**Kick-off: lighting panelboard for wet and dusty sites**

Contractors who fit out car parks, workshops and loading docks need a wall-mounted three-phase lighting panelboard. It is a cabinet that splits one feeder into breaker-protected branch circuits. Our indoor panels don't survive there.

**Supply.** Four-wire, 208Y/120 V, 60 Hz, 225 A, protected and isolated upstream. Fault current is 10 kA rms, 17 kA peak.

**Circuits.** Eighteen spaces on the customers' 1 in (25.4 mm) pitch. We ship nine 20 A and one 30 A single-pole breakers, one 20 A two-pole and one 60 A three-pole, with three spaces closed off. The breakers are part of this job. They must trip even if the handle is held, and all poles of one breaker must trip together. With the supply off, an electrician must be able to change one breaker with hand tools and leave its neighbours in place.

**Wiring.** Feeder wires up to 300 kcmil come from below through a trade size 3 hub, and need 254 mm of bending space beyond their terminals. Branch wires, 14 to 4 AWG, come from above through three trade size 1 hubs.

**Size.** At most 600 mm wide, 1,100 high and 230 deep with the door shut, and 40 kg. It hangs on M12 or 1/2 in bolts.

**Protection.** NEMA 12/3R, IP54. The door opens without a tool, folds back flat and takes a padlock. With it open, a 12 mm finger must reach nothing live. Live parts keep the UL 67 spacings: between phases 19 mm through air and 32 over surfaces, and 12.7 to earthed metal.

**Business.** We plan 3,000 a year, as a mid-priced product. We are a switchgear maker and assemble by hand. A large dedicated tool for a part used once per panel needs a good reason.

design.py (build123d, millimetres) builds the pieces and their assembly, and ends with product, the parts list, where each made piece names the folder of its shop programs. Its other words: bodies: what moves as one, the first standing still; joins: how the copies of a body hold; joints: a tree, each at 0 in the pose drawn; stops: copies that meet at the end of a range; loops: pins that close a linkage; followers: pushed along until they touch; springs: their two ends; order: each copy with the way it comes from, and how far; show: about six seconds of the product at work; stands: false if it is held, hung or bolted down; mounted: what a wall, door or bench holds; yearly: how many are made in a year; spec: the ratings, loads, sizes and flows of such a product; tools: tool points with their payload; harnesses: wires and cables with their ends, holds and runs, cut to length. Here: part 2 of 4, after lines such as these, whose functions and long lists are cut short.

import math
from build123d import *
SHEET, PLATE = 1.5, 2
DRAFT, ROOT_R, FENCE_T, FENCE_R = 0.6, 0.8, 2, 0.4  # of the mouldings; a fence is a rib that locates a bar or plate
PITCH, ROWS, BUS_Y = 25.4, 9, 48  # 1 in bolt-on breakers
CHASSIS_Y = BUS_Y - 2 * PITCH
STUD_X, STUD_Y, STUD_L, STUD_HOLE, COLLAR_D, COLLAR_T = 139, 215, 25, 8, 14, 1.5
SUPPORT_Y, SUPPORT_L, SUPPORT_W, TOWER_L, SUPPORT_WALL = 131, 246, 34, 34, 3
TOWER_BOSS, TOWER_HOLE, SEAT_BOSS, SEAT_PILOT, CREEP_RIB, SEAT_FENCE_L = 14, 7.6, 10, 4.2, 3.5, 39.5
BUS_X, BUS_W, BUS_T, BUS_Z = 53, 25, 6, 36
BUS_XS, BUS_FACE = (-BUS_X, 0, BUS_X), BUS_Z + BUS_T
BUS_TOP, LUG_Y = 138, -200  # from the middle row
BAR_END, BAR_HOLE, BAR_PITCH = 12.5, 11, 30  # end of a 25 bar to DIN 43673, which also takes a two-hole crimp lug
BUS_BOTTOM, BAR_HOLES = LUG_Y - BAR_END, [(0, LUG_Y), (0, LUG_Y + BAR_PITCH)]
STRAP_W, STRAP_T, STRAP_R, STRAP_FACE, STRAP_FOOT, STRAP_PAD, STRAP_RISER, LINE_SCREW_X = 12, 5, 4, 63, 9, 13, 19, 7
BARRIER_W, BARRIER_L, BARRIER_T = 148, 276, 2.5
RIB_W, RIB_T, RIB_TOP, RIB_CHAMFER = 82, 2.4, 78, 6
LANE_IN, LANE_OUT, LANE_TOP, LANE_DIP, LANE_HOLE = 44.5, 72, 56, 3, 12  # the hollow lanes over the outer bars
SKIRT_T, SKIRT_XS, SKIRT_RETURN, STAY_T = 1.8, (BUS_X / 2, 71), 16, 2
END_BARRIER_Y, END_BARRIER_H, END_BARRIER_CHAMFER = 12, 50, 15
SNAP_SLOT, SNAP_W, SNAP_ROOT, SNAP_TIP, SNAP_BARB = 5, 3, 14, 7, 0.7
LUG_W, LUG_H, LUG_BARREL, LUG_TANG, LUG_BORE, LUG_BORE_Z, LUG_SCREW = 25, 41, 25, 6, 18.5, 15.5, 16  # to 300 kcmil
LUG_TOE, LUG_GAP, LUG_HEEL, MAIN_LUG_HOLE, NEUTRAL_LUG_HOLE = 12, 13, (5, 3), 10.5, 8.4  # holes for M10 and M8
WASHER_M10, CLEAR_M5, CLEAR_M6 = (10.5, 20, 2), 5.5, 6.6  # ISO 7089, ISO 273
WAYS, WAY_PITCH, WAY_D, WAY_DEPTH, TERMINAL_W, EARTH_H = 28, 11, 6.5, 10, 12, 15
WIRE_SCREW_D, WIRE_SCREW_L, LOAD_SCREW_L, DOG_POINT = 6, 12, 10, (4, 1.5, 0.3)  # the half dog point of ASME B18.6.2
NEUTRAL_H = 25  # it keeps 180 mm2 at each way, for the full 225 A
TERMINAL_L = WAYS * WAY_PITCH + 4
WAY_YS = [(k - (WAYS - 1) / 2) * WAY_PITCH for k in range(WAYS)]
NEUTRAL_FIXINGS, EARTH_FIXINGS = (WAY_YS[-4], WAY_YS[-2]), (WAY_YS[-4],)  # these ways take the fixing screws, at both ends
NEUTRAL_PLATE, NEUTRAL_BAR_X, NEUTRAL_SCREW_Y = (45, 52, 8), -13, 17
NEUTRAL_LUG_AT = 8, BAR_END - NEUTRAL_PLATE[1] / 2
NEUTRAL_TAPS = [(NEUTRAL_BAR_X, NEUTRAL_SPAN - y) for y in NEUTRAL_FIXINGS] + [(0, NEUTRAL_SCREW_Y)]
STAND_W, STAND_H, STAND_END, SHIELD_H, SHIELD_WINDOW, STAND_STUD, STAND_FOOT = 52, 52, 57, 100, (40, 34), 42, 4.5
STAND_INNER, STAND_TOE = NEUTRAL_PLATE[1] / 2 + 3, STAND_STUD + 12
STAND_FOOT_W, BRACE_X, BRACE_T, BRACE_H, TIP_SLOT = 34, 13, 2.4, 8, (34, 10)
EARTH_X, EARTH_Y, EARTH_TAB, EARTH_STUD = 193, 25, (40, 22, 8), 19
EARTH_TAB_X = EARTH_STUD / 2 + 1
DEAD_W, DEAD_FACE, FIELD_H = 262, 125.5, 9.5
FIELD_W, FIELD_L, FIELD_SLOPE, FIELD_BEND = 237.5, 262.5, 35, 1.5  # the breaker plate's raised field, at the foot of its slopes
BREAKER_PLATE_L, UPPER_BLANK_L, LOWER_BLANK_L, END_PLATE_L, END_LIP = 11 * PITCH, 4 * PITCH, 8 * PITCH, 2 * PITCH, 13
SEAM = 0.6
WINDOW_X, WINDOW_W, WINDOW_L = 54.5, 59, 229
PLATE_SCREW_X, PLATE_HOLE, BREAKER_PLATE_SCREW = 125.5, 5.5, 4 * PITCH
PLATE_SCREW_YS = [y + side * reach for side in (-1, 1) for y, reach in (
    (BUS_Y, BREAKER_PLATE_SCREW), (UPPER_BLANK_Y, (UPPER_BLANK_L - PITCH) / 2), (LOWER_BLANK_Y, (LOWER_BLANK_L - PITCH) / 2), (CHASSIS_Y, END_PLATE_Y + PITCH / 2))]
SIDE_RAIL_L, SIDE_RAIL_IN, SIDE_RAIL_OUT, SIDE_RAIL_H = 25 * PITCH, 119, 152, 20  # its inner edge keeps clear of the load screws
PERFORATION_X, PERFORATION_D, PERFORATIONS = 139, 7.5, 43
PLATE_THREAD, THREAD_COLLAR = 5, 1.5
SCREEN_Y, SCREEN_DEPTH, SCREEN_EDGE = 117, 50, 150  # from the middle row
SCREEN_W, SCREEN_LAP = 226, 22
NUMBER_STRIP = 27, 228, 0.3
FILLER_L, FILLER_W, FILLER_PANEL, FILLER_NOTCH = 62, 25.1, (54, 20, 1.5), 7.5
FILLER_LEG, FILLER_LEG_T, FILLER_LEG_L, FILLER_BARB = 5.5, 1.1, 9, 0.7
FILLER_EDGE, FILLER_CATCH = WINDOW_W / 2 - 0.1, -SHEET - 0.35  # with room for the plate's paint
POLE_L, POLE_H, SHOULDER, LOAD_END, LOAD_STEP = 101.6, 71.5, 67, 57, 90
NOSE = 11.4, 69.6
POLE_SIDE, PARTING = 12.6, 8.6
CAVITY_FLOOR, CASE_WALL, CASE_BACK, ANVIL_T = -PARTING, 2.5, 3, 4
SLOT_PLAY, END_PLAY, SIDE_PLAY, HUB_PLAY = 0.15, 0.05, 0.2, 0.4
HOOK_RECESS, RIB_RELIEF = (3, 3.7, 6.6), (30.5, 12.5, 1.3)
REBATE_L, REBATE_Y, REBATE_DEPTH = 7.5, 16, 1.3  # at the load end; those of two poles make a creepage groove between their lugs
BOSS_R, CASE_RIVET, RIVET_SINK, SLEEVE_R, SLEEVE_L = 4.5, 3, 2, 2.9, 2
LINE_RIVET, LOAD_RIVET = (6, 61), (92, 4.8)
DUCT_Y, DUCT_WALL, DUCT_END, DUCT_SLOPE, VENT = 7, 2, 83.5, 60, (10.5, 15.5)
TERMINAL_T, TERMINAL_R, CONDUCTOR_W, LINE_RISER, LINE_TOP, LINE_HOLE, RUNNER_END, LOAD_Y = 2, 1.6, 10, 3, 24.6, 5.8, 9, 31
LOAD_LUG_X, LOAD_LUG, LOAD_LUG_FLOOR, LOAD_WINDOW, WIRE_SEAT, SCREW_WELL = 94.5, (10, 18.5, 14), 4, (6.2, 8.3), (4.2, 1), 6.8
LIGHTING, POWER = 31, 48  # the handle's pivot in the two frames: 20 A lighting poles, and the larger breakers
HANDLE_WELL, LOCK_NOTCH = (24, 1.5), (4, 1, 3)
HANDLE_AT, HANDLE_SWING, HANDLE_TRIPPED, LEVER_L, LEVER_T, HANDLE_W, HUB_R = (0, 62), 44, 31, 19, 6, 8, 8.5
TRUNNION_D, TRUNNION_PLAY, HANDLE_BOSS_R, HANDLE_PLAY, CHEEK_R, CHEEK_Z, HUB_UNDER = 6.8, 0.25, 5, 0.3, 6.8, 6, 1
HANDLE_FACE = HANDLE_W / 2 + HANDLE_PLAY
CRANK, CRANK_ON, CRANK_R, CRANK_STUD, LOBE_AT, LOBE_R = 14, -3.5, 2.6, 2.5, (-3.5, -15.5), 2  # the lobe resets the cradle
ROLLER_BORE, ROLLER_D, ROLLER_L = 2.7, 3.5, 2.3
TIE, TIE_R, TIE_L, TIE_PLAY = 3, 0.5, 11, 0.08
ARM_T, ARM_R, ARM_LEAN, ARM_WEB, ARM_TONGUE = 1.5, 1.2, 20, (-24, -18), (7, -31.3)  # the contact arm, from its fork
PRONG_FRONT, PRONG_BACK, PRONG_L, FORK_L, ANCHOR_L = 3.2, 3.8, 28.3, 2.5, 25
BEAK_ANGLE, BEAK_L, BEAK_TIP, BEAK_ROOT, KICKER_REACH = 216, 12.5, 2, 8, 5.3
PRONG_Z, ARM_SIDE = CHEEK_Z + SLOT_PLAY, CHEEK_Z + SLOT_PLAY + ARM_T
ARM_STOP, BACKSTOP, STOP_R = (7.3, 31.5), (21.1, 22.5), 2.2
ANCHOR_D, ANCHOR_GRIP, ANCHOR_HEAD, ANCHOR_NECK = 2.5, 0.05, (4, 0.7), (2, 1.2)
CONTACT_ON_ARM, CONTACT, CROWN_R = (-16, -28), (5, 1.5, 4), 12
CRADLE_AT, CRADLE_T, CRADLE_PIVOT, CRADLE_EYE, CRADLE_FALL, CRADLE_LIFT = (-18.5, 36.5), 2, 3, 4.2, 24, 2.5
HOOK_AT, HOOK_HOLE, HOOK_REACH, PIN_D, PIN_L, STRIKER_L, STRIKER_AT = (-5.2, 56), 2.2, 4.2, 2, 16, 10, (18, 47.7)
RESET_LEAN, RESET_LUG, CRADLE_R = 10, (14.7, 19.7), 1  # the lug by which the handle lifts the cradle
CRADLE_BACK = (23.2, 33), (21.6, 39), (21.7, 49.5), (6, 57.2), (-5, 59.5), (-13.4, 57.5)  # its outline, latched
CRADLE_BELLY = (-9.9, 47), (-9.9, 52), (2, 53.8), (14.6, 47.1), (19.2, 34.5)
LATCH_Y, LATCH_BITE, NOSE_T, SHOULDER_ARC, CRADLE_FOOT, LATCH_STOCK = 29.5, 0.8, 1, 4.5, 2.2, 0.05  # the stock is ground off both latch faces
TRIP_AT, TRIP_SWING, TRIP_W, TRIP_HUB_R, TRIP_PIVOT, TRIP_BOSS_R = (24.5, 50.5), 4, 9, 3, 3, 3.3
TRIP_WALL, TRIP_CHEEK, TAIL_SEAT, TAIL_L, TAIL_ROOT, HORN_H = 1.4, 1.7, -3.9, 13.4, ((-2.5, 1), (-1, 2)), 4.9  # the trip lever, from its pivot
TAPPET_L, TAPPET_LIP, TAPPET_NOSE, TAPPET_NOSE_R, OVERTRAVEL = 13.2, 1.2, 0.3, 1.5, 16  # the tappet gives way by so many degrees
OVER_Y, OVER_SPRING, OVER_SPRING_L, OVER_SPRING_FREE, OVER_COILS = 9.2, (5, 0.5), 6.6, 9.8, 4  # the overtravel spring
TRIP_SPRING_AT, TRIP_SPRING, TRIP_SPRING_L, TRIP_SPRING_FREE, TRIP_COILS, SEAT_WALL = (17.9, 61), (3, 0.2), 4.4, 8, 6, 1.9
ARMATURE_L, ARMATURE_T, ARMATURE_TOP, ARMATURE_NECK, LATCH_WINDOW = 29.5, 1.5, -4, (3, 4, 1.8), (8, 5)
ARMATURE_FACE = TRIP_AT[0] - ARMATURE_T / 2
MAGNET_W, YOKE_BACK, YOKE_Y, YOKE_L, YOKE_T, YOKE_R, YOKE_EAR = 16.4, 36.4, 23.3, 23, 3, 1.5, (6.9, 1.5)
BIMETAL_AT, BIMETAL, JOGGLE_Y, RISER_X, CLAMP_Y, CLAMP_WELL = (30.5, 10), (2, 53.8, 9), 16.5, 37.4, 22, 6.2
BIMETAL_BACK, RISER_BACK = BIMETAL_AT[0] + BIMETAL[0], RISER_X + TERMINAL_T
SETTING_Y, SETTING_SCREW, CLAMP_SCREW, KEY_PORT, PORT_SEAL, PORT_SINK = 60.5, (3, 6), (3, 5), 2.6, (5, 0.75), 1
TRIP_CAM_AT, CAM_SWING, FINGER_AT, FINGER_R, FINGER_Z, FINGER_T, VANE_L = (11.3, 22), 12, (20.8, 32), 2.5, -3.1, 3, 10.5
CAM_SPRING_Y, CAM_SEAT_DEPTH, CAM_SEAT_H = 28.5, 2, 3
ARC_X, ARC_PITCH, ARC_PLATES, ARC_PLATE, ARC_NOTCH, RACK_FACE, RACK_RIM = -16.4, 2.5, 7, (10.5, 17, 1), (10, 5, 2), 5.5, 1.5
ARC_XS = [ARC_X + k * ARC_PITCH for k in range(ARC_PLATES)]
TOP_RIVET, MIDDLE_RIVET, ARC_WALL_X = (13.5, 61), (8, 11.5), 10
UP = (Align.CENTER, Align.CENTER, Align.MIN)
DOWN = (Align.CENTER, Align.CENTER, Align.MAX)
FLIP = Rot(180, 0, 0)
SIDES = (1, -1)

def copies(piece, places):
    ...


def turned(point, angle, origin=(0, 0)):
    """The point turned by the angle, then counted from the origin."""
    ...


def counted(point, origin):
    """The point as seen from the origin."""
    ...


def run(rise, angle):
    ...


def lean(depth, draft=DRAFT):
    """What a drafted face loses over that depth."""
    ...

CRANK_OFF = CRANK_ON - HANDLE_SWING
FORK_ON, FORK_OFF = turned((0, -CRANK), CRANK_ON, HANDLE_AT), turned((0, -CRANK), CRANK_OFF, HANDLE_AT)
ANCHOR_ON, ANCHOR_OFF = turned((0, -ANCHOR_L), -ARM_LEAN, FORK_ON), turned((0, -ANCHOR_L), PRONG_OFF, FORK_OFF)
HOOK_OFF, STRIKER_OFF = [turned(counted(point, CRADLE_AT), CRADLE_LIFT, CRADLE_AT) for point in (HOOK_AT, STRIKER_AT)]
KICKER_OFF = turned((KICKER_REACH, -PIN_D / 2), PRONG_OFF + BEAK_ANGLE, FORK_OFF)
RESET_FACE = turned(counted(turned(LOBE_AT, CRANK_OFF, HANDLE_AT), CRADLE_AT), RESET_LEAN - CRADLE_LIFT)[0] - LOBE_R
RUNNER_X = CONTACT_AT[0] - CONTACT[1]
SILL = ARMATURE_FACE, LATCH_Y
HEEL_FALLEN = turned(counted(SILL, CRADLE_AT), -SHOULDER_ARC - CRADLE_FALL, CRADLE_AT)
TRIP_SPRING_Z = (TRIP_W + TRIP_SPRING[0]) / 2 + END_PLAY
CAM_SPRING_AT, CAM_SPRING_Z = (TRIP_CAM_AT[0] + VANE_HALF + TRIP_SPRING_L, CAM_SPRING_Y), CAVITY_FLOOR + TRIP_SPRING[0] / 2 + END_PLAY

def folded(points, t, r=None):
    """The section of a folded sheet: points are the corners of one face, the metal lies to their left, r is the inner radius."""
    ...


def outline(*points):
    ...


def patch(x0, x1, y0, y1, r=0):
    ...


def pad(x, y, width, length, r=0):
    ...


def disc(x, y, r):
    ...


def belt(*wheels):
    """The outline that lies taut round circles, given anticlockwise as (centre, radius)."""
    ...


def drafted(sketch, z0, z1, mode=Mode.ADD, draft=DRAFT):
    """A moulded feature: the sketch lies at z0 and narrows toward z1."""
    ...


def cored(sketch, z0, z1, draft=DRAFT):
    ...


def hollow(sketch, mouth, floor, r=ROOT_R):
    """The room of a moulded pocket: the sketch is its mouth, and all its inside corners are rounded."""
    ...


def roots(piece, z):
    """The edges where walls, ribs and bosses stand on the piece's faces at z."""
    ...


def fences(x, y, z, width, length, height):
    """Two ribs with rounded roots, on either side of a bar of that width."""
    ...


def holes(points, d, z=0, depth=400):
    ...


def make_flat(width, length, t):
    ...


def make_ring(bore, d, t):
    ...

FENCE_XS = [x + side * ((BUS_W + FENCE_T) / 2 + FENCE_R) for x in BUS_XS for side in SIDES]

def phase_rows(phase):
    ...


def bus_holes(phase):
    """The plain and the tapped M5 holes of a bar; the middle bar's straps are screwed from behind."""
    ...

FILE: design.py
def make_bus_bar(phase):
    plain, tapped = bus_holes(phase)
    with BuildPart() as bar:
        extrude(patch(-BUS_W / 2, BUS_W / 2, BUS_BOTTOM, BUS_TOP), amount=BUS_T)
        holes(plain, CLEAR_M5)
        if tapped:
            holes(tapped, 5)  # M5
        holes(BAR_HOLES, BAR_HOLE)
    return bar.part


def make_bus_bar_a():
    return make_bus_bar(0)


def make_bus_bar_b():
    return make_bus_bar(1)


def make_bus_bar_c():
    return make_bus_bar(2)


STRAP_H = STRAP_FACE - BUS_FACE
OUTER_STRAP_SECTION = [(-BUS_X - STRAP_FOOT, 0), (STRAP_RISER - BUS_X, 0), (STRAP_RISER - BUS_X, STRAP_H - STRAP_T), (STRAP_PAD, STRAP_H - STRAP_T)]
CENTRE_STRAP_SECTION = [(-STRAP_FOOT, 0), (STRAP_PAD + STRAP_R + STRAP_T, 0), (STRAP_PAD + STRAP_R + STRAP_T, STRAP_H), (-STRAP_PAD, STRAP_H)]
LINE_TAPS = [(side * LINE_SCREW_X, 0, STRAP_H) for side in SIDES]


def make_strap(section):
    with BuildPart() as strap:
        extrude(Plane.XZ * folded(section, STRAP_T, STRAP_R), amount=STRAP_W / 2, both=True)
        holes([point[:2] for point in LINE_TAPS], 5, STRAP_H, 3 * STRAP_T)  # M5
        foot = section[0][0] + STRAP_FOOT
        holes([(foot, 0)], 5.3 if foot else 5, 0, 3 * STRAP_T)  # M5 in the centre strap
    return strap.part


def make_outer_strap():
    return make_strap(OUTER_STRAP_SECTION)


def make_centre_strap():
    return make_strap(CENTRE_STRAP_SECTION)


def strap_window(section):
    """The window in the barrier, which keeps the strap's foot from turning."""
    (toe, _), (heel, _) = section[:2]
    return patch(toe - 1, heel + 1, -STRAP_W / 2 - 0.3, STRAP_W / 2 + 0.3, 1)


OUTER_ROWS = [Pos(0, y - BUS_Y) * Rot(0, 0, turn) for phase, turn in ((0, 0), (2, 180)) for y in phase_rows(phase)]
CENTRE_ROWS = [Pos(0, y - BUS_Y) for y in phase_rows(1)]
BARE_ROWS = CENTRE_ROWS + [row * Rot(0, 0, 180) for row in OUTER_ROWS + CENTRE_ROWS]  # where a lane has no strap under it
BUS_SCREWS = [(x, side * SUPPORT_Y) for x in BUS_XS for side in SIDES]
LANE_H, RIB_H = LANE_TOP - BUS_FACE, RIB_TOP - BUS_FACE


def lane_rooms():
    """The lanes are cored out from behind, row by row; a strap reaches its bar through a doorway."""
    half, roof = (PITCH - BARRIER_T) / 2, LANE_H - BARRIER_T
    plan = patch(3 - LANE_OUT, -LANE_IN - BARRIER_T, -half, half, 1.5)
    with BuildPart() as over_strap:
        add(hollow(plan, 0, roof))
        add(hollow(strap_window(OUTER_STRAP_SECTION), 0, roof))
    return copies(over_strap.part, OUTER_ROWS) + copies(hollow(plan, 0, roof - LANE_DIP), BARE_ROWS)


def make_bus_barrier():
    """It covers the bars. Each strap lies in a well between ribs that reach up between the poles, and the lanes shroud the outer straps' screws.
    The skirts between the bars run on round both ends and back along its face, which makes every way from bar to bar longer than the 31.8 of UL 67."""
    length, half, stay = ROWS * PITCH + RIB_T, (PITCH - RIB_T) / 2 + lean(RIB_H - BARRIER_T), STRAP_H - STRAP_T - 0.1
    well = hollow(patch(-LANE_IN, LANE_IN, -half, half, 1.5), RIB_H, BARRIER_T)
    dip = hollow(patch(-BARRIER_W, 2 - LANE_IN, 1 - half, half - 1, 1.5), LANE_H, LANE_H - LANE_DIP)
    returns = [pad(side * SKIRT_XS[0], end * ((BARRIER_L - SKIRT_RETURN) / 2 + CREEP_RIB), SKIRT_T, SKIRT_RETURN) for side in SIDES for end in SIDES]
    with BuildPart() as stayed_well:  # its stay backs the strap while the line screws are driven
        add(well)
        cored(pad(0, 0, STAY_T, PITCH), BARRIER_T, stay)
        fillet([edge for edge in stayed_well.edges() if abs(edge.center().X) < STAY_T and edge.center().Z < stay - 1], FENCE_R)
    with BuildPart() as barrier:
        drafted(pad(0, 0, BARRIER_W, BARRIER_L, 3), 0, BARRIER_T)
        drafted(pad(0, 0, 2 * LANE_OUT, length), BARRIER_T, LANE_H)
        drafted(pad(0, 0, RIB_W, length), BARRIER_T, RIB_H)
        chamfer(barrier.edges().group_by(Axis.Z)[-1].filter_by(Axis.Y), RIB_CHAMFER)
        for x in SKIRT_XS:
            for side in SIDES:
                drafted(pad(side * x, 0, SKIRT_T, BARRIER_L - 8), 0, 0.2 - BUS_T)
        for rib in returns:
            drafted(rib, 0, BARRIER_T + CREEP_RIB)
        fillet(roots(barrier, 0) + roots(barrier, BARRIER_T) + list(ShapeList(roots(barrier, LANE_H)).filter_by(Axis.Y)), ROOT_R)
        for rib in returns:
            drafted(rib, 0, 0.2 - BUS_T)
        add(copies(stayed_well.part, OUTER_ROWS) + copies(well, CENTRE_ROWS), mode=Mode.SUBTRACT)
        add(copies(dip, BARE_ROWS) + lane_rooms(), mode=Mode.SUBTRACT)
        for row in OUTER_ROWS:
            cored(row * disc(-BUS_X, 0, LANE_HOLE / 2), LANE_H, LANE_H - BARRIER_T)
        for row in CENTRE_ROWS:
            cored(row * strap_window(CENTRE_STRAP_SECTION), BARRIER_T, 0)
        holes(BUS_SCREWS, CLEAR_M5)
    return barrier.part


def make_end_barrier():
    """It shields the bars' upper ends; two barbed arms snap into the support"""
    outer, catch = SNAP_SLOT / 2 - 0.1, -SUPPORT_WALL - 0.1
    with BuildPart() as barrier:
        with BuildSketch() as plan:
            Rectangle(BARRIER_W / 2, END_BARRIER_H, align=(Align.MIN, Align.MIN))
            chamfer(plan.vertices().sort_by_distance((BARRIER_W, END_BARRIER_H, 0))[0], END_BARRIER_CHAMFER)
            with Locations((BUS_X / 2 + outer, 0)):
                with Locations((-SNAP_W / 2, 0)):
                    Rectangle(3 * SNAP_W, 2 * SNAP_ROOT, mode=Mode.SUBTRACT)
                Polygon((-SNAP_W, SNAP_ROOT), (-SNAP_W, -SNAP_TIP), (-SNAP_BARB, -SNAP_TIP), (SNAP_BARB, catch - SNAP_BARB), (SNAP_BARB, catch), (0, catch), (0, SNAP_ROOT), align=None)
            mirror(about=Plane.YZ)
            with Locations(*[(x, 0) for x in FENCE_XS]):
                Rectangle(CREEP_RIB, 2 * BUS_T, mode=Mode.SUBTRACT)
        extrude(amount=SHEET / 2, both=True)
    return barrier.part


LUG_SCREW_Y = -LUG_GAP - LUG_BARREL / 2
LUG_STOP = -BAR_END - 0.2
LUG_SECTION = [(-LUG_GAP - LUG_BARREL, 0), (LUG_STOP - LUG_HEEL[0], 0), (LUG_STOP - LUG_HEEL[0], -LUG_HEEL[1]), (LUG_STOP, -LUG_HEEL[1]), (LUG_STOP, 0),
               (LUG_TOE, 0), (LUG_TOE, LUG_TANG), (-LUG_GAP, LUG_TANG), (-LUG_GAP, LUG_H), (-LUG_GAP - LUG_BARREL, LUG_H)]


def lug_profile():
    with BuildSketch() as profile:
        add(outline(*LUG_SECTION))
        fillet(profile.vertices(), 0.5)
    return profile.sketch


def make_lug(hole):
    """One bolt holds it; the heel under it lies against the bar's end and keeps it from turning."""
    with BuildPart() as lug:
        extrude(Plane.YZ * lug_profile(), amount=LUG_W / 2, both=True)
        extrude(Plane.XZ.offset(LUG_GAP - 2) * disc(0, LUG_BORE_Z, LUG_BORE / 2), amount=LUG_BARREL + 2, mode=Mode.SUBTRACT)
        holes([(0, LUG_SCREW_Y)], LUG_SCREW, LUG_H, 2 * (LUG_H - LUG_BORE_Z))  # M16
        holes([(0, 0)], hole)
    return lug.part


def make_main_lug():
    return make_lug(MAIN_LUG_HOLE)


def make_neutral_lug():
    return make_lug(NEUTRAL_LUG_HOLE)


def wire_ys(fixings):
    return [y for y in WAY_YS if abs(y) not in fixings]


def fixing_ys(fixings):
    return [y for y in WAY_YS if abs(y) in fixings]


def make_terminal_bar(fixings, height):
    """A cross bore and a clamping screw for each wire, 14 to 4 AWG."""
    with BuildPart() as bar:
        Box(TERMINAL_W, TERMINAL_L, height, align=UP)
        with Locations(*[(0, y, height - WAY_DEPTH) for y in wire_ys(fixings)]):
            Cylinder(WAY_D / 2, TERMINAL_W, rotation=(0, 90, 0), mode=Mode.SUBTRACT)
        holes([(0, y) for y in wire_ys(fixings)], WIRE_SCREW_D, height, 2 * WAY_DEPTH)  # M6
        holes([(0, y) for y in fixing_ys(fixings)], CLEAR_M5)
    return bar.part


def make_neutral_bar():
    return make_terminal_bar(NEUTRAL_FIXINGS, NEUTRAL_H)


def make_earth_bar():
    return make_terminal_bar(EARTH_FIXINGS, EARTH_H)


def make_neutral_plate():
    with BuildPart() as plate:
        Box(*NEUTRAL_PLATE, align=UP)
        holes(NEUTRAL_TAPS, 5)  # M5
        holes([NEUTRAL_LUG_AT], 8)  # M8
    return plate.part


SHIELD_PLANE = Plane((0, -STAND_END, SHIELD_H - 4 - SHIELD_WINDOW[1] / 2), x_dir=(1, 0, 0), z_dir=(0, 1, 0))


def shield_window():
    with BuildPart() as window:
        extrude(SHIELD_PLANE * pad(0, 0, *SHIELD_WINDOW, 1.5), amount=6, taper=2)
    return window.part


def make_neutral_support():
    """A hollow stand with a foot at its inner end and, at its outer end, a shield that the cable passes."""
    width, length, _ = NEUTRAL_PLATE
    half, inner, wall = STAND_W / 2, STAND_INNER, SUPPORT_WALL
    with BuildPart() as stand:
        drafted(patch(-half, half, -STAND_END, inner, 3), 0, STAND_H)
        drafted(patch(-STAND_FOOT_W / 2, STAND_FOOT_W / 2, inner - wall, STAND_TOE, 2), 0, STAND_FOOT)
        for x in (-BRACE_X, BRACE_X):  # ribs brace the foot
            drafted(patch(x - BRACE_T / 2, x + BRACE_T / 2, inner - 2, STAND_STUD + 6), STAND_FOOT, STAND_FOOT + BRACE_H)
        end_wall = stand.faces().sort_by_distance((0, inner, STAND_H / 2))[0]
        joint = [edge for edge in end_wall.edges() if 1 < edge.center().Z < STAND_FOOT + BRACE_H + 1]
        fillet(set(joint + roots(stand, STAND_FOOT)), ROOT_R)
        add(hollow(patch(wall - half, half - wall, wall - STAND_END, inner - wall, 2.5), 0, STAND_H - wall, wall / 2), mode=Mode.SUBTRACT)
        drafted(pad(0, wall + 0.2 - STAND_END, STAND_W - 6, wall + 0.4), STAND_H, SHIELD_H)
        fillet(roots(stand, STAND_H), ROOT_R)
        fences(0, 0, STAND_H, width, length - 4, 5)
        add(shield_window(), mode=Mode.SUBTRACT)
        holes([(0, NEUTRAL_SCREW_Y)], CLEAR_M5)
        holes([(side * NEUTRAL_BAR_X, NEUTRAL_TAPS[0][1]) for side in SIDES], CLEAR_M6)  # these and the slot clear the screws' tips
        cored(pad(0, NEUTRAL_LUG_AT[1], *TIP_SLOT, 2), STAND_H, STAND_H - wall)
        cored(disc(0, STAND_STUD, STUD_HOLE / 2 + 0.05), 0, STAND_FOOT)
        add(hollow(disc(0, STAND_STUD, COLLAR_D / 2 + 1), 0, COLLAR_T), mode=Mode.SUBTRACT)
    return stand.part


def make_earth_tab():
    with BuildPart() as tab:
        with Locations((EARTH_TAB_X, 0)):
            Box(*EARTH_TAB, align=UP)
        holes([(0, 0)], 5)  # M5
        holes([(EARTH_STUD, 0)], STUD_HOLE)
    return tab.part


# Dead front

SIDE_RAIL_SECTION = [(SIDE_RAIL_IN - PERFORATION_X, 0), (SIDE_RAIL_OUT - PERFORATION_X, 0), (SIDE_RAIL_OUT - PERFORATION_X, SIDE_RAIL_H)]
RAIL_THREADS = [(PLATE_SCREW_X - PERFORATION_X, y) for y in sorted({round(side * (y - CHASSIS_Y), 1) for y in PLATE_SCREW_YS for side in SIDES})]


def side_rail_blank():
    with BuildPart() as rail:
        extrude(Plane.XZ * folded(SIDE_RAIL_SECTION, SHEET), amount=SIDE_RAIL_L / 2, both=True)
        with GridLocations(0, PITCH / 2, 1, PERFORATIONS):
            Hole(PERFORATION_D / 2)
    return rail.part


def make_side_rail():
    """The screws that hold and earth the plates get more than three full threads in its extruded holes."""
    with BuildPart() as rail:
        add(side_rail_blank())
        with Locations(*RAIL_THREADS):
            Cylinder((PLATE_THREAD + SHEET) / 2, THREAD_COLLAR, align=DOWN)
        holes(RAIL_THREADS, PLATE_THREAD)  # M5
    return rail.part


def plate_holes(*ys):
    holes([(side * PLATE_SCREW_X, y) for side in SIDES for y in ys], PLATE_HOLE)


def field_form(lift):
    """All that lies under the breaker plate's back (lift 0) or under its face (lift SHEET)."""
    grow = 2 * lift * math.tan(math.radians(45 - FIELD_SLOPE / 2))
    with BuildPart() as form:
        with Locations((0, 0, lift)):
            Box(DEAD_W + 40, BREAKER_PLATE_L + 40, 20, align=DOWN)
        drafted(pad(0, 0, FIELD_W + grow, FIELD_L + grow), lift, lift + FIELD_H, draft=FIELD_SLOPE)
        fillet(form.edges().group_by(Axis.Z)[-1], FIELD_BEND + lift)
        fillet(form.faces().filter_by(Plane.XY).sort_by(Axis.Z)[1].inner_wires()[0].edges(), FIELD_BEND + SHEET - lift)
    return form.part


def make_breaker_plate():
    """Its field is folded up on four sides from one blank; the mitred corners are welded."""
    with BuildPart() as plate:
        Box(DEAD_W, BREAKER_PLATE_L - SEAM, FIELD_H + 2 * SHEET, align=UP)
        add(field_form(SHEET), mode=Mode.INTERSECT)
        add(field_form(0), mode=Mode.SUBTRACT)
        with GridLocations(2 * WINDOW_X, 0, 2, 1):
            Box(WINDOW_W, WINDOW_L, 4 * FIELD_H, mode=Mode.SUBTRACT)
        plate_holes(-BREAKER_PLATE_SCREW, BREAKER_PLATE_SCREW)
    return plate.part


def make_blank(length):
    with BuildPart() as plate:
        Box(DEAD_W, length - SEAM, SHEET, align=UP)
        plate_holes((PITCH - length) / 2, (length - PITCH) / 2)
    return plate.part


def make_upper_blank():
    return make_blank(UPPER_BLANK_L)


def make_lower_blank():
    return make_blank(LOWER_BLANK_L)


SCREEN_SECTION = [(BREAKER_PLATE_L / 2 + SCREEN_LAP - SCREEN_Y, 0), (0, 0), (0, -SCREEN_DEPTH)]


def make_end_screen():
    """It is spot welded behind a blank, backs the seam to the breaker plate, and closes off the breakers' space from the bars' ends."""
    flare = (SCREEN_W - SCREEN_EDGE) / 2
    with BuildPart() as screen:
        extrude(Plane.YZ * folded(SCREEN_SECTION, SHEET), amount=SCREEN_W / 2, both=True)
        chamfer(screen.edges().filter_by(Axis.Y).group_by(Axis.Z)[0], flare)
    return screen.part


END_PLATE_SECTION = [(SEAM / 2, 0), (END_PLATE_L, 0), (END_PLATE_L, END_LIP)]


def make_end_plate():
    with BuildPart() as plate:
        extrude(Plane.YZ * folded(END_PLATE_SECTION, SHEET), amount=DEAD_W / 2, both=True)
        plate_holes(PITCH / 2)
    return plate.part


def make_number_strip():
    return make_flat(*NUMBER_STRIP)


def make_filler():
    """It snaps into an empty space by a hairpin spring in the notch at each end."""
    length, width, rise = FILLER_PANEL
    edge, under, barb, t, foot, taper = FILLER_EDGE, FILLER_CATCH, FILLER_EDGE + FILLER_BARB, FILLER_LEG_T, -FILLER_LEG_L, lean(FILLER_LEG_L + SHEET)
    root = length / 2
    bend, crotch = [(root - t + taper, foot), (edge, foot)], [(edge - t - taper, foot + t), (root + taper, foot + t)]
    with BuildPart() as leg:
        for z in (foot, SHEET):
            drafted(patch(root - 2 * t, barb + t, -FILLER_LEG / 2, FILLER_LEG / 2), 0, z)
        with BuildSketch(Plane.XZ) as section:
            Polygon((root - t, 0), *bend, (barb, under - 0.5), (barb, under), (edge, under), (edge - taper, SHEET), (edge - t, SHEET), *crotch, (root, 0), align=None)
            for points, r in ((bend, t), (crotch, FENCE_R)):
                fillet([section.vertices().sort_by_distance((*point, 0))[0] for point in points], r)
        extrude(amount=FILLER_LEG, both=True, mode=Mode.INTERSECT)
    with BuildPart() as filler:
        drafted(pad(0, 0, FILLER_L, FILLER_W, 0.8), 0, SHEET, draft=2)
        drafted(pad(0, 0, length, width, 3), SHEET, SHEET + rise, draft=30)
        fillet(filler.edges().group_by(Axis.Z)[-1], ROOT_R + SHEET)
        fillet(roots(filler, SHEET), ROOT_R / 2)
        cored(pad(0, 0, length - 3, width - 3, 2), 0, rise, 30)
        fillet(filler.faces().filter_by(Plane.XY).sort_by_distance((0, 0, rise))[0].edges(), ROOT_R)
        with PolarLocations(FILLER_L / 2, 2):
            Box(FILLER_L - length, FILLER_NOTCH, 4 * SHEET, mode=Mode.SUBTRACT)
        with PolarLocations(0, 2):
            add(leg.part)
    return filler.part


# Breaker poles

def case_outline(nose):
    reach, low, high = HOOK_RECESS
    top = [(NOSE[1], SHOULDER), (NOSE[1], POLE_H), (NOSE[0], POLE_H), (NOSE[0], SHOULDER)] if nose else []
    return outline((0, 0), (POLE_L, 0), (POLE_L, low), (POLE_L - reach, low), (POLE_L - reach, high), (POLE_L, high), (POLE_L, LOAD_END),
                   (LOAD_STEP, LOAD_END), (LOAD_STEP, SHOULDER), *top, (0, SHOULDER))


def case_rivets(pivot):
    return [LINE_RIVET, *[(pivot + x, y) for x, y in (TOP_RIVET, MIDDLE_RIVET)], LOAD_RIVET]


def case_bores(pivot):
    """The bearings that go through the case's sides."""
    return [(pivot + x, y) for x, y in ((HANDLE_AT, TRIP_CAM_AT) if pivot == POWER else (HANDLE_AT,))]


def handle_slot(pivot, play, top):
    """Its ends stop the lever, on and off."""
    half = HANDLE_SWING / 2
    low, high = [((LEVER_T / 2 + play) / math.cos(math.radians(half)) + (y - HANDLE_AT[1]) * math.tan(math.radians(half)), y) for y in (HANDLE_AT[1], top)]
    return outline((pivot - low[0], low[1]), (pivot + low[0], low[1]), (pivot + high[0], top), (pivot - high[0], top))


def cheek_room(pivot):
    """What the crank's cheeks need of the case's top, when the handle is off."""
    return Pos(pivot, HANDLE_AT[1]) * belt(((0, 0), CHEEK_R + HUB_PLAY), (turned(LOBE_AT, CRANK_OFF), LOBE_R + 2 * HUB_PLAY))


CRADLE_FACE, DUCT_ROOF, ROOM_END = CRADLE_T / 2 + SLOT_PLAY, DUCT_Y + DUCT_WALL, POWER + RISER_BACK

def case_bearings(pivot, floor):
    """What base and cover have alike inside: the bosses of handle, cradle and trip lever, the stops, the arc plates' rack and the yoke's nest."""
    side = math.copysign(1, floor)
    for (x, y), r, face in ((HANDLE_AT, HANDLE_BOSS_R, CHEEK_Z + SIDE_PLAY), (CRADLE_AT, CRADLE_EYE, CRADLE_FACE), (TRIP_AT, TRIP_BOSS_R, TRIP_W / 2 + SIDE_PLAY),
                            (ARM_STOP, STOP_R, CHEEK_Z), (BACKSTOP, STOP_R, CHEEK_Z)):
        drafted(disc(pivot + x, y, r), floor, side * face)
    cored(disc(pivot + TRIP_AT[0], TRIP_AT[1], (TRIP_PIVOT + SIDE_PLAY) / 2), side * TRIP_W / 2, side * PARTING)
    cored(disc(pivot + CRADLE_AT[0], CRADLE_AT[1], (CRADLE_PIVOT + TRUNNION_PLAY) / 2), side * CRADLE_FACE, side * (PIN_L / 2 + SIDE_PLAY))
    height, width, t = ARC_PLATE
    drafted(pad(pivot + sum(ARC_XS) / ARC_PLATES, DUCT_Y + height / 2, ARC_PLATES * ARC_PITCH + RACK_RIM, height + 2 * RACK_RIM), floor, side * RACK_FACE)
    for x in ARC_XS:
        cored(pad(pivot + x, DUCT_Y + height / 2, t + SLOT_PLAY, height + SLOT_PLAY), side * RACK_FACE, side * (width / 2 + END_PLAY))
    back, middle, (ear_w, ear_l), face = pivot + YOKE_BACK, YOKE_Y + YOKE_L / 2, YOKE_EAR, side * RACK_FACE
    drafted(pad(back - ear_w / 2, middle, ear_w + 2 * RACK_RIM, YOKE_L + 2 * (ear_l + RACK_RIM)), floor, face)
    for x, length in ((back - ear_w / 2, YOKE_L + 2 * ear_l), (back - ear_w, YOKE_L + 1)):
        cored(pad(x, middle, ear_w + SLOT_PLAY, length + SLOT_PLAY), face, side * (MAGNET_W / 2 + END_PLAY))


def case_side(pivot, side):
    """What they have alike outside: room for the barrier's rib, the rebate beside the lug, the trunnions' bores, and sunk rivet holes."""
    face, sunk, joint = side * POLE_SIDE, side * (POLE_SIDE - RIVET_SINK), PARTING - SLEEVE_L
    length, height, depth = RIB_RELIEF
    cored(patch(-1, length, -1, height), face, face - side * depth)
    cored(patch(POLE_L - REBATE_L, POLE_L + 1, REBATE_Y, LOAD_END + 1), face, face - side * REBATE_DEPTH)
    for x, y in case_bores(pivot):
        cored(disc(x, y, (TRUNNION_D + TRUNNION_PLAY) / 2), side * CHEEK_Z, face)
    for x, y in case_rivets(pivot):
        cored(disc(x, y, (CASE_RIVET + SLOT_PLAY) / 2 + lean(abs(sunk - joint))), joint, face)
        cored(disc(x, y, CASE_RIVET), face, sunk)


def key_port(pivot):
    """The way to the calibration screw, from the load end; its mouth is sunk for the seal."""
    with BuildPart() as port:
        for d, depth in ((KEY_PORT, LOAD_STEP - pivot - RISER_X), (PORT_SEAL[0] + SIDE_PLAY, PORT_SINK + 1)):
            extrude(Plane((LOAD_STEP + 1, SETTING_Y, 0), z_dir=(-1, 0, 0)) * disc(0, 0, d / 2), amount=depth, taper=DRAFT)
    return port.part


def base_room(pivot):
    """The room of the mechanism, and the duct that leads the arc gas from behind the plates along the back and out of the load end, into the gutter."""
    mouth, top, (low, high) = pivot + ARC_XS[-1] + ARC_PITCH, SHOULDER - CASE_WALL, VENT
    ramp, floor_end = DUCT_END - lean(DUCT_WALL, DUCT_SLOPE / 2), DUCT_END + DUCT_WALL
    cored(outline((CASE_WALL, CASE_BACK), (floor_end, CASE_BACK), (floor_end + run(low - CASE_BACK, DUCT_SLOPE), low), (POLE_L + 1, low), (POLE_L + 1, high),
                  (DUCT_END + run(high - DUCT_Y, DUCT_SLOPE), high), (DUCT_END, DUCT_Y), (mouth, DUCT_Y), (mouth, DUCT_ROOF), (ramp, DUCT_ROOF),
                  (ROOM_END, DUCT_ROOF + lean(ROOM_END - ramp, DUCT_SLOPE)), (ROOM_END, top), (CASE_WALL, top)), PARTING, CAVITY_FLOOR)


def base_walls(pivot):
    """What stands up to the cover: the anvil behind the fixed contact, the hood over the line terminal, the wall that keeps the arc from the latch,
    the cradle's stop, the rivets' bosses and the trip spring's seat. In a power pole the trip cam carries the arc wall on; a lighting pole has a wall for its load strap."""
    back, hood, heel = pivot + RUNNER_X - TERMINAL_T, LINE_TOP + TERMINAL_T + SLOT_PLAY, pivot + HEEL_FALLEN[0]
    arc_wall = TRIP_CAM_AT[1] + (TRUNNION_D if pivot == LIGHTING else -TRUNNION_D / 2 - HUB_PLAY)
    walls = [patch(back - ANVIL_T, back, 1, LINE_TOP, TERMINAL_R), patch(1, back + 1, hood, hood + CASE_WALL), patch(1, *LINE_RIVET, SHOULDER - 1),
             patch(pivot + ARC_WALL_X - CASE_WALL / 2, pivot + ARC_WALL_X + CASE_WALL / 2, DUCT_ROOF, arc_wall),
             patch(pivot + MIDDLE_RIVET[0], heel + CASE_WALL, DUCT_ROOF - 1, HEEL_FALLEN[1] + lean(-CAVITY_FLOOR)), *[disc(x, y, BOSS_R) for x, y in case_rivets(pivot)[:3]],
             patch(pivot + TOP_RIVET[0], pivot + TRIP_SPRING_AT[0] + lean(TRIP_SPRING_Z - CAVITY_FLOOR), TRIP_SPRING_AT[1] - TRIP_SPRING[0] / 2 - ROOT_R, SHOULDER - 1)]
    if pivot == LIGHTING:
        walls.append(patch(pivot + RISER_BACK - SIDE_PLAY, pivot + RISER_BACK + CASE_WALL + 1, DUCT_ROOF - 1, SHOULDER - 1))
    for wall in walls:
        drafted(wall, CAVITY_FLOOR, PARTING)
    for x, y in case_rivets(pivot):
        cored(disc(x, y, SLEEVE_R + SLOT_PLAY / 2), PARTING, PARTING - SLEEVE_L - SIDE_PLAY)


def base_mechanism(pivot, slot):
    """What carries the moving parts: bearings, the handle's slot and the seat of the trip cam's spring."""
    cored(cheek_room(pivot), PARTING, CAVITY_FLOOR)
    case_bearings(pivot, CAVITY_FLOOR)
    if slot:
        cored(disc(pivot, HANDLE_AT[1], HUB_R + HUB_PLAY), PARTING, -HANDLE_FACE)
        cored(handle_slot(pivot, 0.1, POLE_H + 1), PARTING, -HANDLE_FACE)
    if slot and pivot == POWER:  # the well round the handle, and the notch for a handle lock
        cored(pad(pivot, POLE_H, HANDLE_WELL[0], 2 * HANDLE_WELL[1]), PARTING, -HANDLE_FACE)
        cored(pad(pivot, POLE_H, LOCK_NOTCH[0], 2 * LOCK_NOTCH[1]), -HANDLE_W / 2, -HANDLE_W / 2 - LOCK_NOTCH[2])
    if slot and pivot == POWER:  # the trip cam's spring lies under its finger
        x, r, rim = pivot + CAM_SPRING_AT[0], TRIP_SPRING[0] / 2, CAVITY_FLOOR + CAM_SEAT_H
        drafted(pad(x, CAM_SPRING_Y, 2 * CAM_SEAT_DEPTH, 2 * (r + SEAT_WALL)), CAVITY_FLOOR, rim)
        cored(pad(x + END_PLAY - CAM_SEAT_DEPTH, CAM_SPRING_Y, 2 * CAM_SEAT_DEPTH, 2 * (r + SIDE_PLAY)), rim, CAVITY_FLOOR)


def base_current_path(pivot):
    """What holds the conductors: the line terminal's slot, the rib behind the yoke, the load strap's seat with the slot and well of its screw,
    and the lug's pocket with its wire entry and screw well."""
    length, height, width = LOAD_LUG
    lug_y, seat, edge = LOAD_Y - LOAD_LUG_FLOOR + height / 2, pivot + RISER_BACK, -CONDUCTOR_W / 2
    line_slot = TERMINAL_T + END_PLAY + 2 * lean(PARTING - edge)
    cored(pad(LINE_RISER + TERMINAL_T / 2, CASE_BACK / 2, line_slot, CASE_BACK + 2), PARTING, edge)
    drafted(patch(pivot + YOKE_BACK, seat + 1, LOAD_Y + 2 * TERMINAL_T, YOKE_Y + YOKE_L), CAVITY_FLOOR, -edge)
    cored(patch(seat - 1, seat, JOGGLE_Y + TERMINAL_T, LOAD_Y + TERMINAL_T), PARTING, edge, 0)
    cored(pad(seat + CASE_WALL / 2, CLAMP_Y, CASE_WALL + 1, CLAMP_SCREW[0] + HUB_PLAY), PARTING, -CLAMP_SCREW[0] / 2 - SIDE_PLAY)
    cored(patch(seat + CASE_WALL - lean(PARTING), POLE_L + 1, CLAMP_Y - CLAMP_WELL / 2, CLAMP_Y + CLAMP_WELL / 2), PARTING, -CLAMP_WELL / 2)
    cored(patch(seat - 1, LOAD_LUG_X, LOAD_Y - SLOT_PLAY, LOAD_Y + TERMINAL_T + SLOT_PLAY), PARTING, edge)
    cored(outline((seat - 1, LOAD_Y - TERMINAL_R - 1), (seat + TERMINAL_R + 1, LOAD_Y + 1), (seat - 1, LOAD_Y + 1)), PARTING, edge)  # room for the strap's bend
    cored(pad(LOAD_LUG_X, lug_y, length + HUB_PLAY, height + HUB_PLAY), PARTING, -width / 2 - END_PLAY)
    cored(patch(LOAD_LUG_X, POLE_L + 1, LOAD_Y + TERMINAL_T, LOAD_Y + LOAD_WINDOW[1]), PARTING, -SCREW_WELL / 2)
    cored(patch(LOAD_LUG_X - SCREW_WELL / 2, LOAD_LUG_X + SCREW_WELL / 2, lug_y, LOAD_END + 1), PARTING, -SCREW_WELL / 2)


def make_pole_base(pivot, slot):
    """The deep half of a pole's case. All parts are laid into it from the open side."""
    with BuildPart() as base:
        drafted(case_outline(True), PARTING, -POLE_SIDE)
        base_room(pivot)
        base_walls(pivot)
        base_mechanism(pivot, slot)
        base_current_path(pivot)
        add(key_port(pivot), mode=Mode.SUBTRACT)
        case_side(pivot, -1)
    return base.part


def make_lighting_base():
    return make_pole_base(LIGHTING, True)


def make_power_base():
    return make_pole_base(POWER, True)


def make_blind_base():
    return make_pole_base(POWER, False)


def make_pole_cover(pivot, slot):
    """The flat half. Its sleeves locate it and shroud the rivets at the joint, its pads keep the parts down in their slots, and a tongue closes the handle's slot."""
    with BuildPart() as cover:
        drafted(case_outline(pivot == POWER), PARTING, POLE_SIDE)
        if slot:
            with BuildSketch(mode=Mode.PRIVATE) as tongue:
                add(disc(pivot, HANDLE_AT[1], HUB_R + HANDLE_PLAY))
                add(patch(0, POLE_L, SHOULDER - CASE_WALL, POLE_H), mode=Mode.INTERSECT)
                add(handle_slot(pivot, 0, POLE_H))
            drafted(tongue.sketch, PARTING, HANDLE_FACE)
            cored(cheek_room(pivot), HANDLE_FACE, CHEEK_Z + HUB_PLAY)
        if slot and pivot == POWER:
            drafted(patch(pivot - HANDLE_WELL[0] / 2 + 0.1, pivot + HANDLE_WELL[0] / 2 - 0.1, POLE_H - HANDLE_WELL[1] + 0.05, POLE_H), PARTING, HANDLE_FACE)
        case_bearings(pivot, PARTING)
        for x, y in case_rivets(pivot):
            drafted(disc(x, y, SLEEVE_R), PARTING, PARTING - SLEEVE_L)
        drafted(patch(LINE_RISER, LINE_RISER + TERMINAL_T, 0.2, LINE_TOP - TERMINAL_R), PARTING, CONDUCTOR_W / 2 + END_PLAY)
        drafted(pad(LOAD_LUG_X, LOAD_Y + 6, 4, 14), PARTING, LOAD_LUG[2] / 2 + END_PLAY)
        drafted(patch(LOAD_LUG_X + LOAD_LUG[0] / 2 + SIDE_PLAY, POLE_L, LOAD_Y + TERMINAL_T + 0.1, LOAD_Y + LOAD_WINDOW[1] - 0.1), PARTING, SCREW_WELL / 2)  # it leads the wire into the lug
        case_side(pivot, 1)
    return cover.part


def make_lighting_cover():
    return make_pole_cover(LIGHTING, True)


def make_power_cover():
    return make_pole_cover(POWER, True)


def make_blind_cover():
    return make_pole_cover(POWER, False)


def trunnions():
    """They run in base and cover; the ties between poles slip into their square sockets on a bed of epoxy, and so have no backlash and don't strain them."""
    end, square = POLE_SIDE - HANDLE_PLAY, TIE + TIE_PLAY + 2 * lean(TIE_L / 2 - HANDLE_PLAY)
    with BuildPart() as trunnion:
        drafted(disc(0, 0, TRUNNION_D / 2), CHEEK_Z, end)
        cored(pad(0, 0, square, square, FENCE_R), end, POLE_SIDE - TIE_L / 2 - SIDE_PLAY)
    add([trunnion.part, FLIP * trunnion.part], rotation=(0, 0, 90))


def make_crank(lever):
    """Drawn in the middle of its swing. Two cheeks straddle cradle and spring; each has a stud for the contact arm's fork, and a lobe; one lobe lifts the cradle by its lug.
    The throat above the lobe takes the lug of the fallen cradle, and so lets the tripped handle go toward the middle."""
    middle = CRANK_ON - HANDLE_SWING / 2
    stud, lobe = turned((0, -CRANK), middle), turned(LOBE_AT, middle)
    with BuildSketch() as cheek:
        add(belt(((0, 0), CHEEK_R), (stud, CRANK_R)))
        add(belt((lobe, LOBE_R), (stud, CRANK_R)))
        fillet(cheek.vertices().sort_by_distance((*turned((0, LOBE_R), middle, lobe), 0))[0], ROOT_R)
    with BuildPart() as crank:
        for side in SIDES:
            drafted(cheek.sketch, 0, side * CHEEK_Z)
            drafted(disc(*stud, CRANK_STUD / 2), side * CHEEK_Z, side * (CHEEK_Z + ROLLER_L))
            if lever:
                drafted(disc(0, 0, HUB_R), 0, side * HANDLE_W / 2)
                drafted(patch(-LEVER_T / 2, LEVER_T / 2, 0, LEVER_L, 1), 0, side * HANDLE_W / 2)
        add(crank_slot(), mode=Mode.SUBTRACT)
        trunnions()
    return crank.part


def crank_slot():
    reach = 2 * CRANK
    root, mouth = HANDLE_W / 2, HANDLE_W / 2 + lean(reach)
    with BuildPart() as slot:
        extrude(Plane.YZ * outline((HUB_UNDER, -root), (HUB_UNDER, root), (HUB_UNDER - reach, mouth), (HUB_UNDER - reach, -mouth)), amount=CRANK, both=True)
    return slot.part


def make_breaker_handle():
    return make_crank(True)


def make_pole_crank():
    return make_crank(False)


def make_cradle(stock=0):
    """Drawn latched, about its pivot. Its ground nose rests in the armature's window, and the armature lies on the shoulder below, so that the bite is stamped in this one piece."""
    sill = counted((ARMATURE_FACE, LATCH_Y - stock), CRADLE_AT)
    heel, tip = turned(counted(SILL, CRADLE_AT), -SHOULDER_ARC), (sill[0] + LATCH_BITE, sill[1])
    toe, brow = turned((-CRADLE_FOOT, 0), CRADLE_FALL, heel), (tip[0], tip[1] + stock + NOSE_T)
    back, belly = [[counted(point, CRADLE_AT) for point in points] for points in (CRADLE_BACK, CRADLE_BELLY)]
    root, (low, high) = RESET_FACE + CRADLE_R, RESET_LUG
    limb = [turned(point, -RESET_LEAN) for point in ((root, high), (root, low), (-CRADLE_EYE, low - root - CRADLE_EYE), (-CRADLE_EYE, -CRADLE_EYE), (CRADLE_EYE, -CRADLE_EYE))]
    lug = folded([(root + 1, CRADLE_T / 2), (RESET_FACE - CRADLE_T, CRADLE_T / 2), (RESET_FACE - CRADLE_T, SLOT_PLAY - CHEEK_Z)], CRADLE_T, CRADLE_R)
    with BuildPart() as cradle:
        with BuildSketch() as plan:
            Polygon(heel, sill, tip, brow, *back, *limb, *belly, toe, align=None)
            for points, r in ((limb[2:], CRADLE_EYE - HUB_PLAY), (back + belly, PIN_D), ((toe, heel, brow), FENCE_R)):
                fillet([plan.vertices().sort_by_distance((*point, 0))[0] for point in points], r)
        extrude(amount=CRADLE_T / 2, both=True)
        extrude(Rot(0, 0, -RESET_LEAN) * (Plane.XZ.offset(-(low + high) / 2) * lug), amount=(high - low) / 2, both=True)
        holes([(0, 0)], CRADLE_PIVOT)
        holes([counted(HOOK_AT, CRADLE_AT)], HOOK_HOLE)
        holes([turned(counted(pin, CRADLE_AT), -CRADLE_LIFT) for pin in (KICKER_OFF, STRIKER_OFF)], PIN_D)
    return cradle.part


def make_roller():
    """It keeps the fork's sheared edge off the moulded stud."""
    return make_ring(ROLLER_BORE, ROLLER_D, ROLLER_L)


ARM_FACE = CONTACT_ON_ARM[0] + CONTACT[1]


def prong():
    """A side of the contact arm. The cradle's kicker pin strikes its beak, and so breaks contacts that have welded."""
    root, (low, high) = ARM_FACE + ARM_T + ARM_R, ARM_WEB
    beak = [(-PRONG_FRONT, -lean(PRONG_FRONT, BEAK_ANGLE)), turned((BEAK_L, 0), BEAK_ANGLE), turned((BEAK_L, BEAK_TIP), BEAK_ANGLE), (-PRONG_BACK, -BEAK_ROOT)]
    corners = [turned(point, -ARM_LEAN) for point in ((-ANCHOR_D, -PRONG_L), (PRONG_BACK, -PRONG_L), (PRONG_BACK, FORK_L), (-PRONG_FRONT, FORK_L), *beak)]
    with BuildSketch() as plan:
        Polygon((root, high), (root, low), (root, corners[0][1]), *corners[1:], align=None)
        fillet([plan.vertices().sort_by_distance((*point, 0))[0] for point in corners], ARM_T / 2)
        with Locations(Rot(0, 0, 90 - ARM_LEAN) * Pos(FORK_L, 0)):
            SlotCenterToCenter(2 * FORK_L, ROLLER_D + SLOT_PLAY, mode=Mode.SUBTRACT)
    return plan.sketch


def make_contact_arm():
    """A channel, drawn switched on, about its fork. The tongue of its web carries the moving contact."""
    root, (low, high), (width, tip) = ARM_FACE + ARM_T + ARM_R, ARM_WEB, ARM_TONGUE
    section = folded([(root + 1, ARM_SIDE), (ARM_FACE, ARM_SIDE), (ARM_FACE, -ARM_SIDE), (root + 1, -ARM_SIDE)], ARM_T, ARM_R)
    with BuildPart() as arm:
        extrude(Plane.XZ.offset(-low) * section, amount=high - low, dir=(0, 1, 0))
        extrude(Plane.YZ.offset(ARM_FACE) * patch(tip, high - 1, -width / 2, width / 2, 1), amount=ARM_T)
        for z in (PRONG_Z, -ARM_SIDE):
            extrude(Plane.XY.offset(z) * prong(), amount=ARM_T, dir=(0, 0, 1))
        holes([counted(ANCHOR_ON, FORK_ON)], ANCHOR_D - ANCHOR_GRIP)
    return arm.part


def make_anchor_pin():
    """Its neck keeps the main spring's hook in the middle."""
    (head_d, head_t), (neck_d, neck_l) = ANCHOR_HEAD, ANCHOR_NECK
    with BuildPart() as pin:
        Cylinder(ANCHOR_D / 2, 2 * ARM_SIDE)
        chamfer(pin.edges().group_by(Axis.Z)[-1], ANCHOR_D / 10)
        with Locations((0, 0, -ARM_SIDE)):
            Cylinder(head_d / 2, head_t, align=DOWN)
        with Locations((0, 0, -neck_l / 2)):
            add(make_ring(neck_d, head_d, neck_l), mode=Mode.SUBTRACT)
    return pin.part


def make_contact():
    """Its face is crowned, as the contacts roll and wipe on each other."""
    length, t, width = CONTACT
    with BuildPart() as contact:
        Box(length, t, width, align=(Align.CENTER, Align.MIN, Align.CENTER))
        with Locations((0, t - CROWN_R)):
            Cylinder(CROWN_R, width, mode=Mode.INTERSECT)
    return contact.part


LATCH_EDGE = LATCH_Y - TRIP_AT[1]


def make_armature(stock=0):
    """A flat plate. The cradle's nose rests on the ground edge of its window, and the trip lever's hub is moulded round its dovetailed neck."""
    (height, width), (waist, head, top) = LATCH_WINDOW, ARMATURE_NECK
    half = [(-ARMATURE_L, MAGNET_W / 2), (ARMATURE_TOP, MAGNET_W / 2), (ARMATURE_TOP, waist / 2), (top, head / 2)]
    with BuildPart() as armature:
        with BuildSketch(Plane.YZ) as plan:
            Polygon(*[(y, -z) for y, z in half], *half[::-1], align=None)
            fillet(plan.vertices(), ROOT_R)
            add(patch(LATCH_EDGE + stock, LATCH_EDGE + height, -width / 2, width / 2), mode=Mode.SUBTRACT)
        extrude(amount=ARMATURE_T / 2, both=True)
    return armature.part


TRIP_SIDE, TRIP_INSIDE = TRIP_W / 2, TRIP_W / 2 - TRIP_CHEEK
HORN_X, TAPPET_SEAT = TRIP_HUB_R - TRIP_WALL, TAIL_SEAT + OVER_SPRING_L
OVER_LOW, OVER_HIGH = OVER_Y - OVER_SPRING[0] / 2 - SLOT_PLAY, OVER_Y + OVER_SPRING[0] / 2 + SLOT_PLAY
TAPPET_FACE, SETTING_ARM = TAPPET_SEAT + TRIP_WALL, SETTING_Y - TRIP_AT[1]
SETTING_X = TRIP_AT[0] + TAPPET_FACE + TAPPET_NOSE - lean(TRIP_SIDE) + SETTING_SCREW[1]
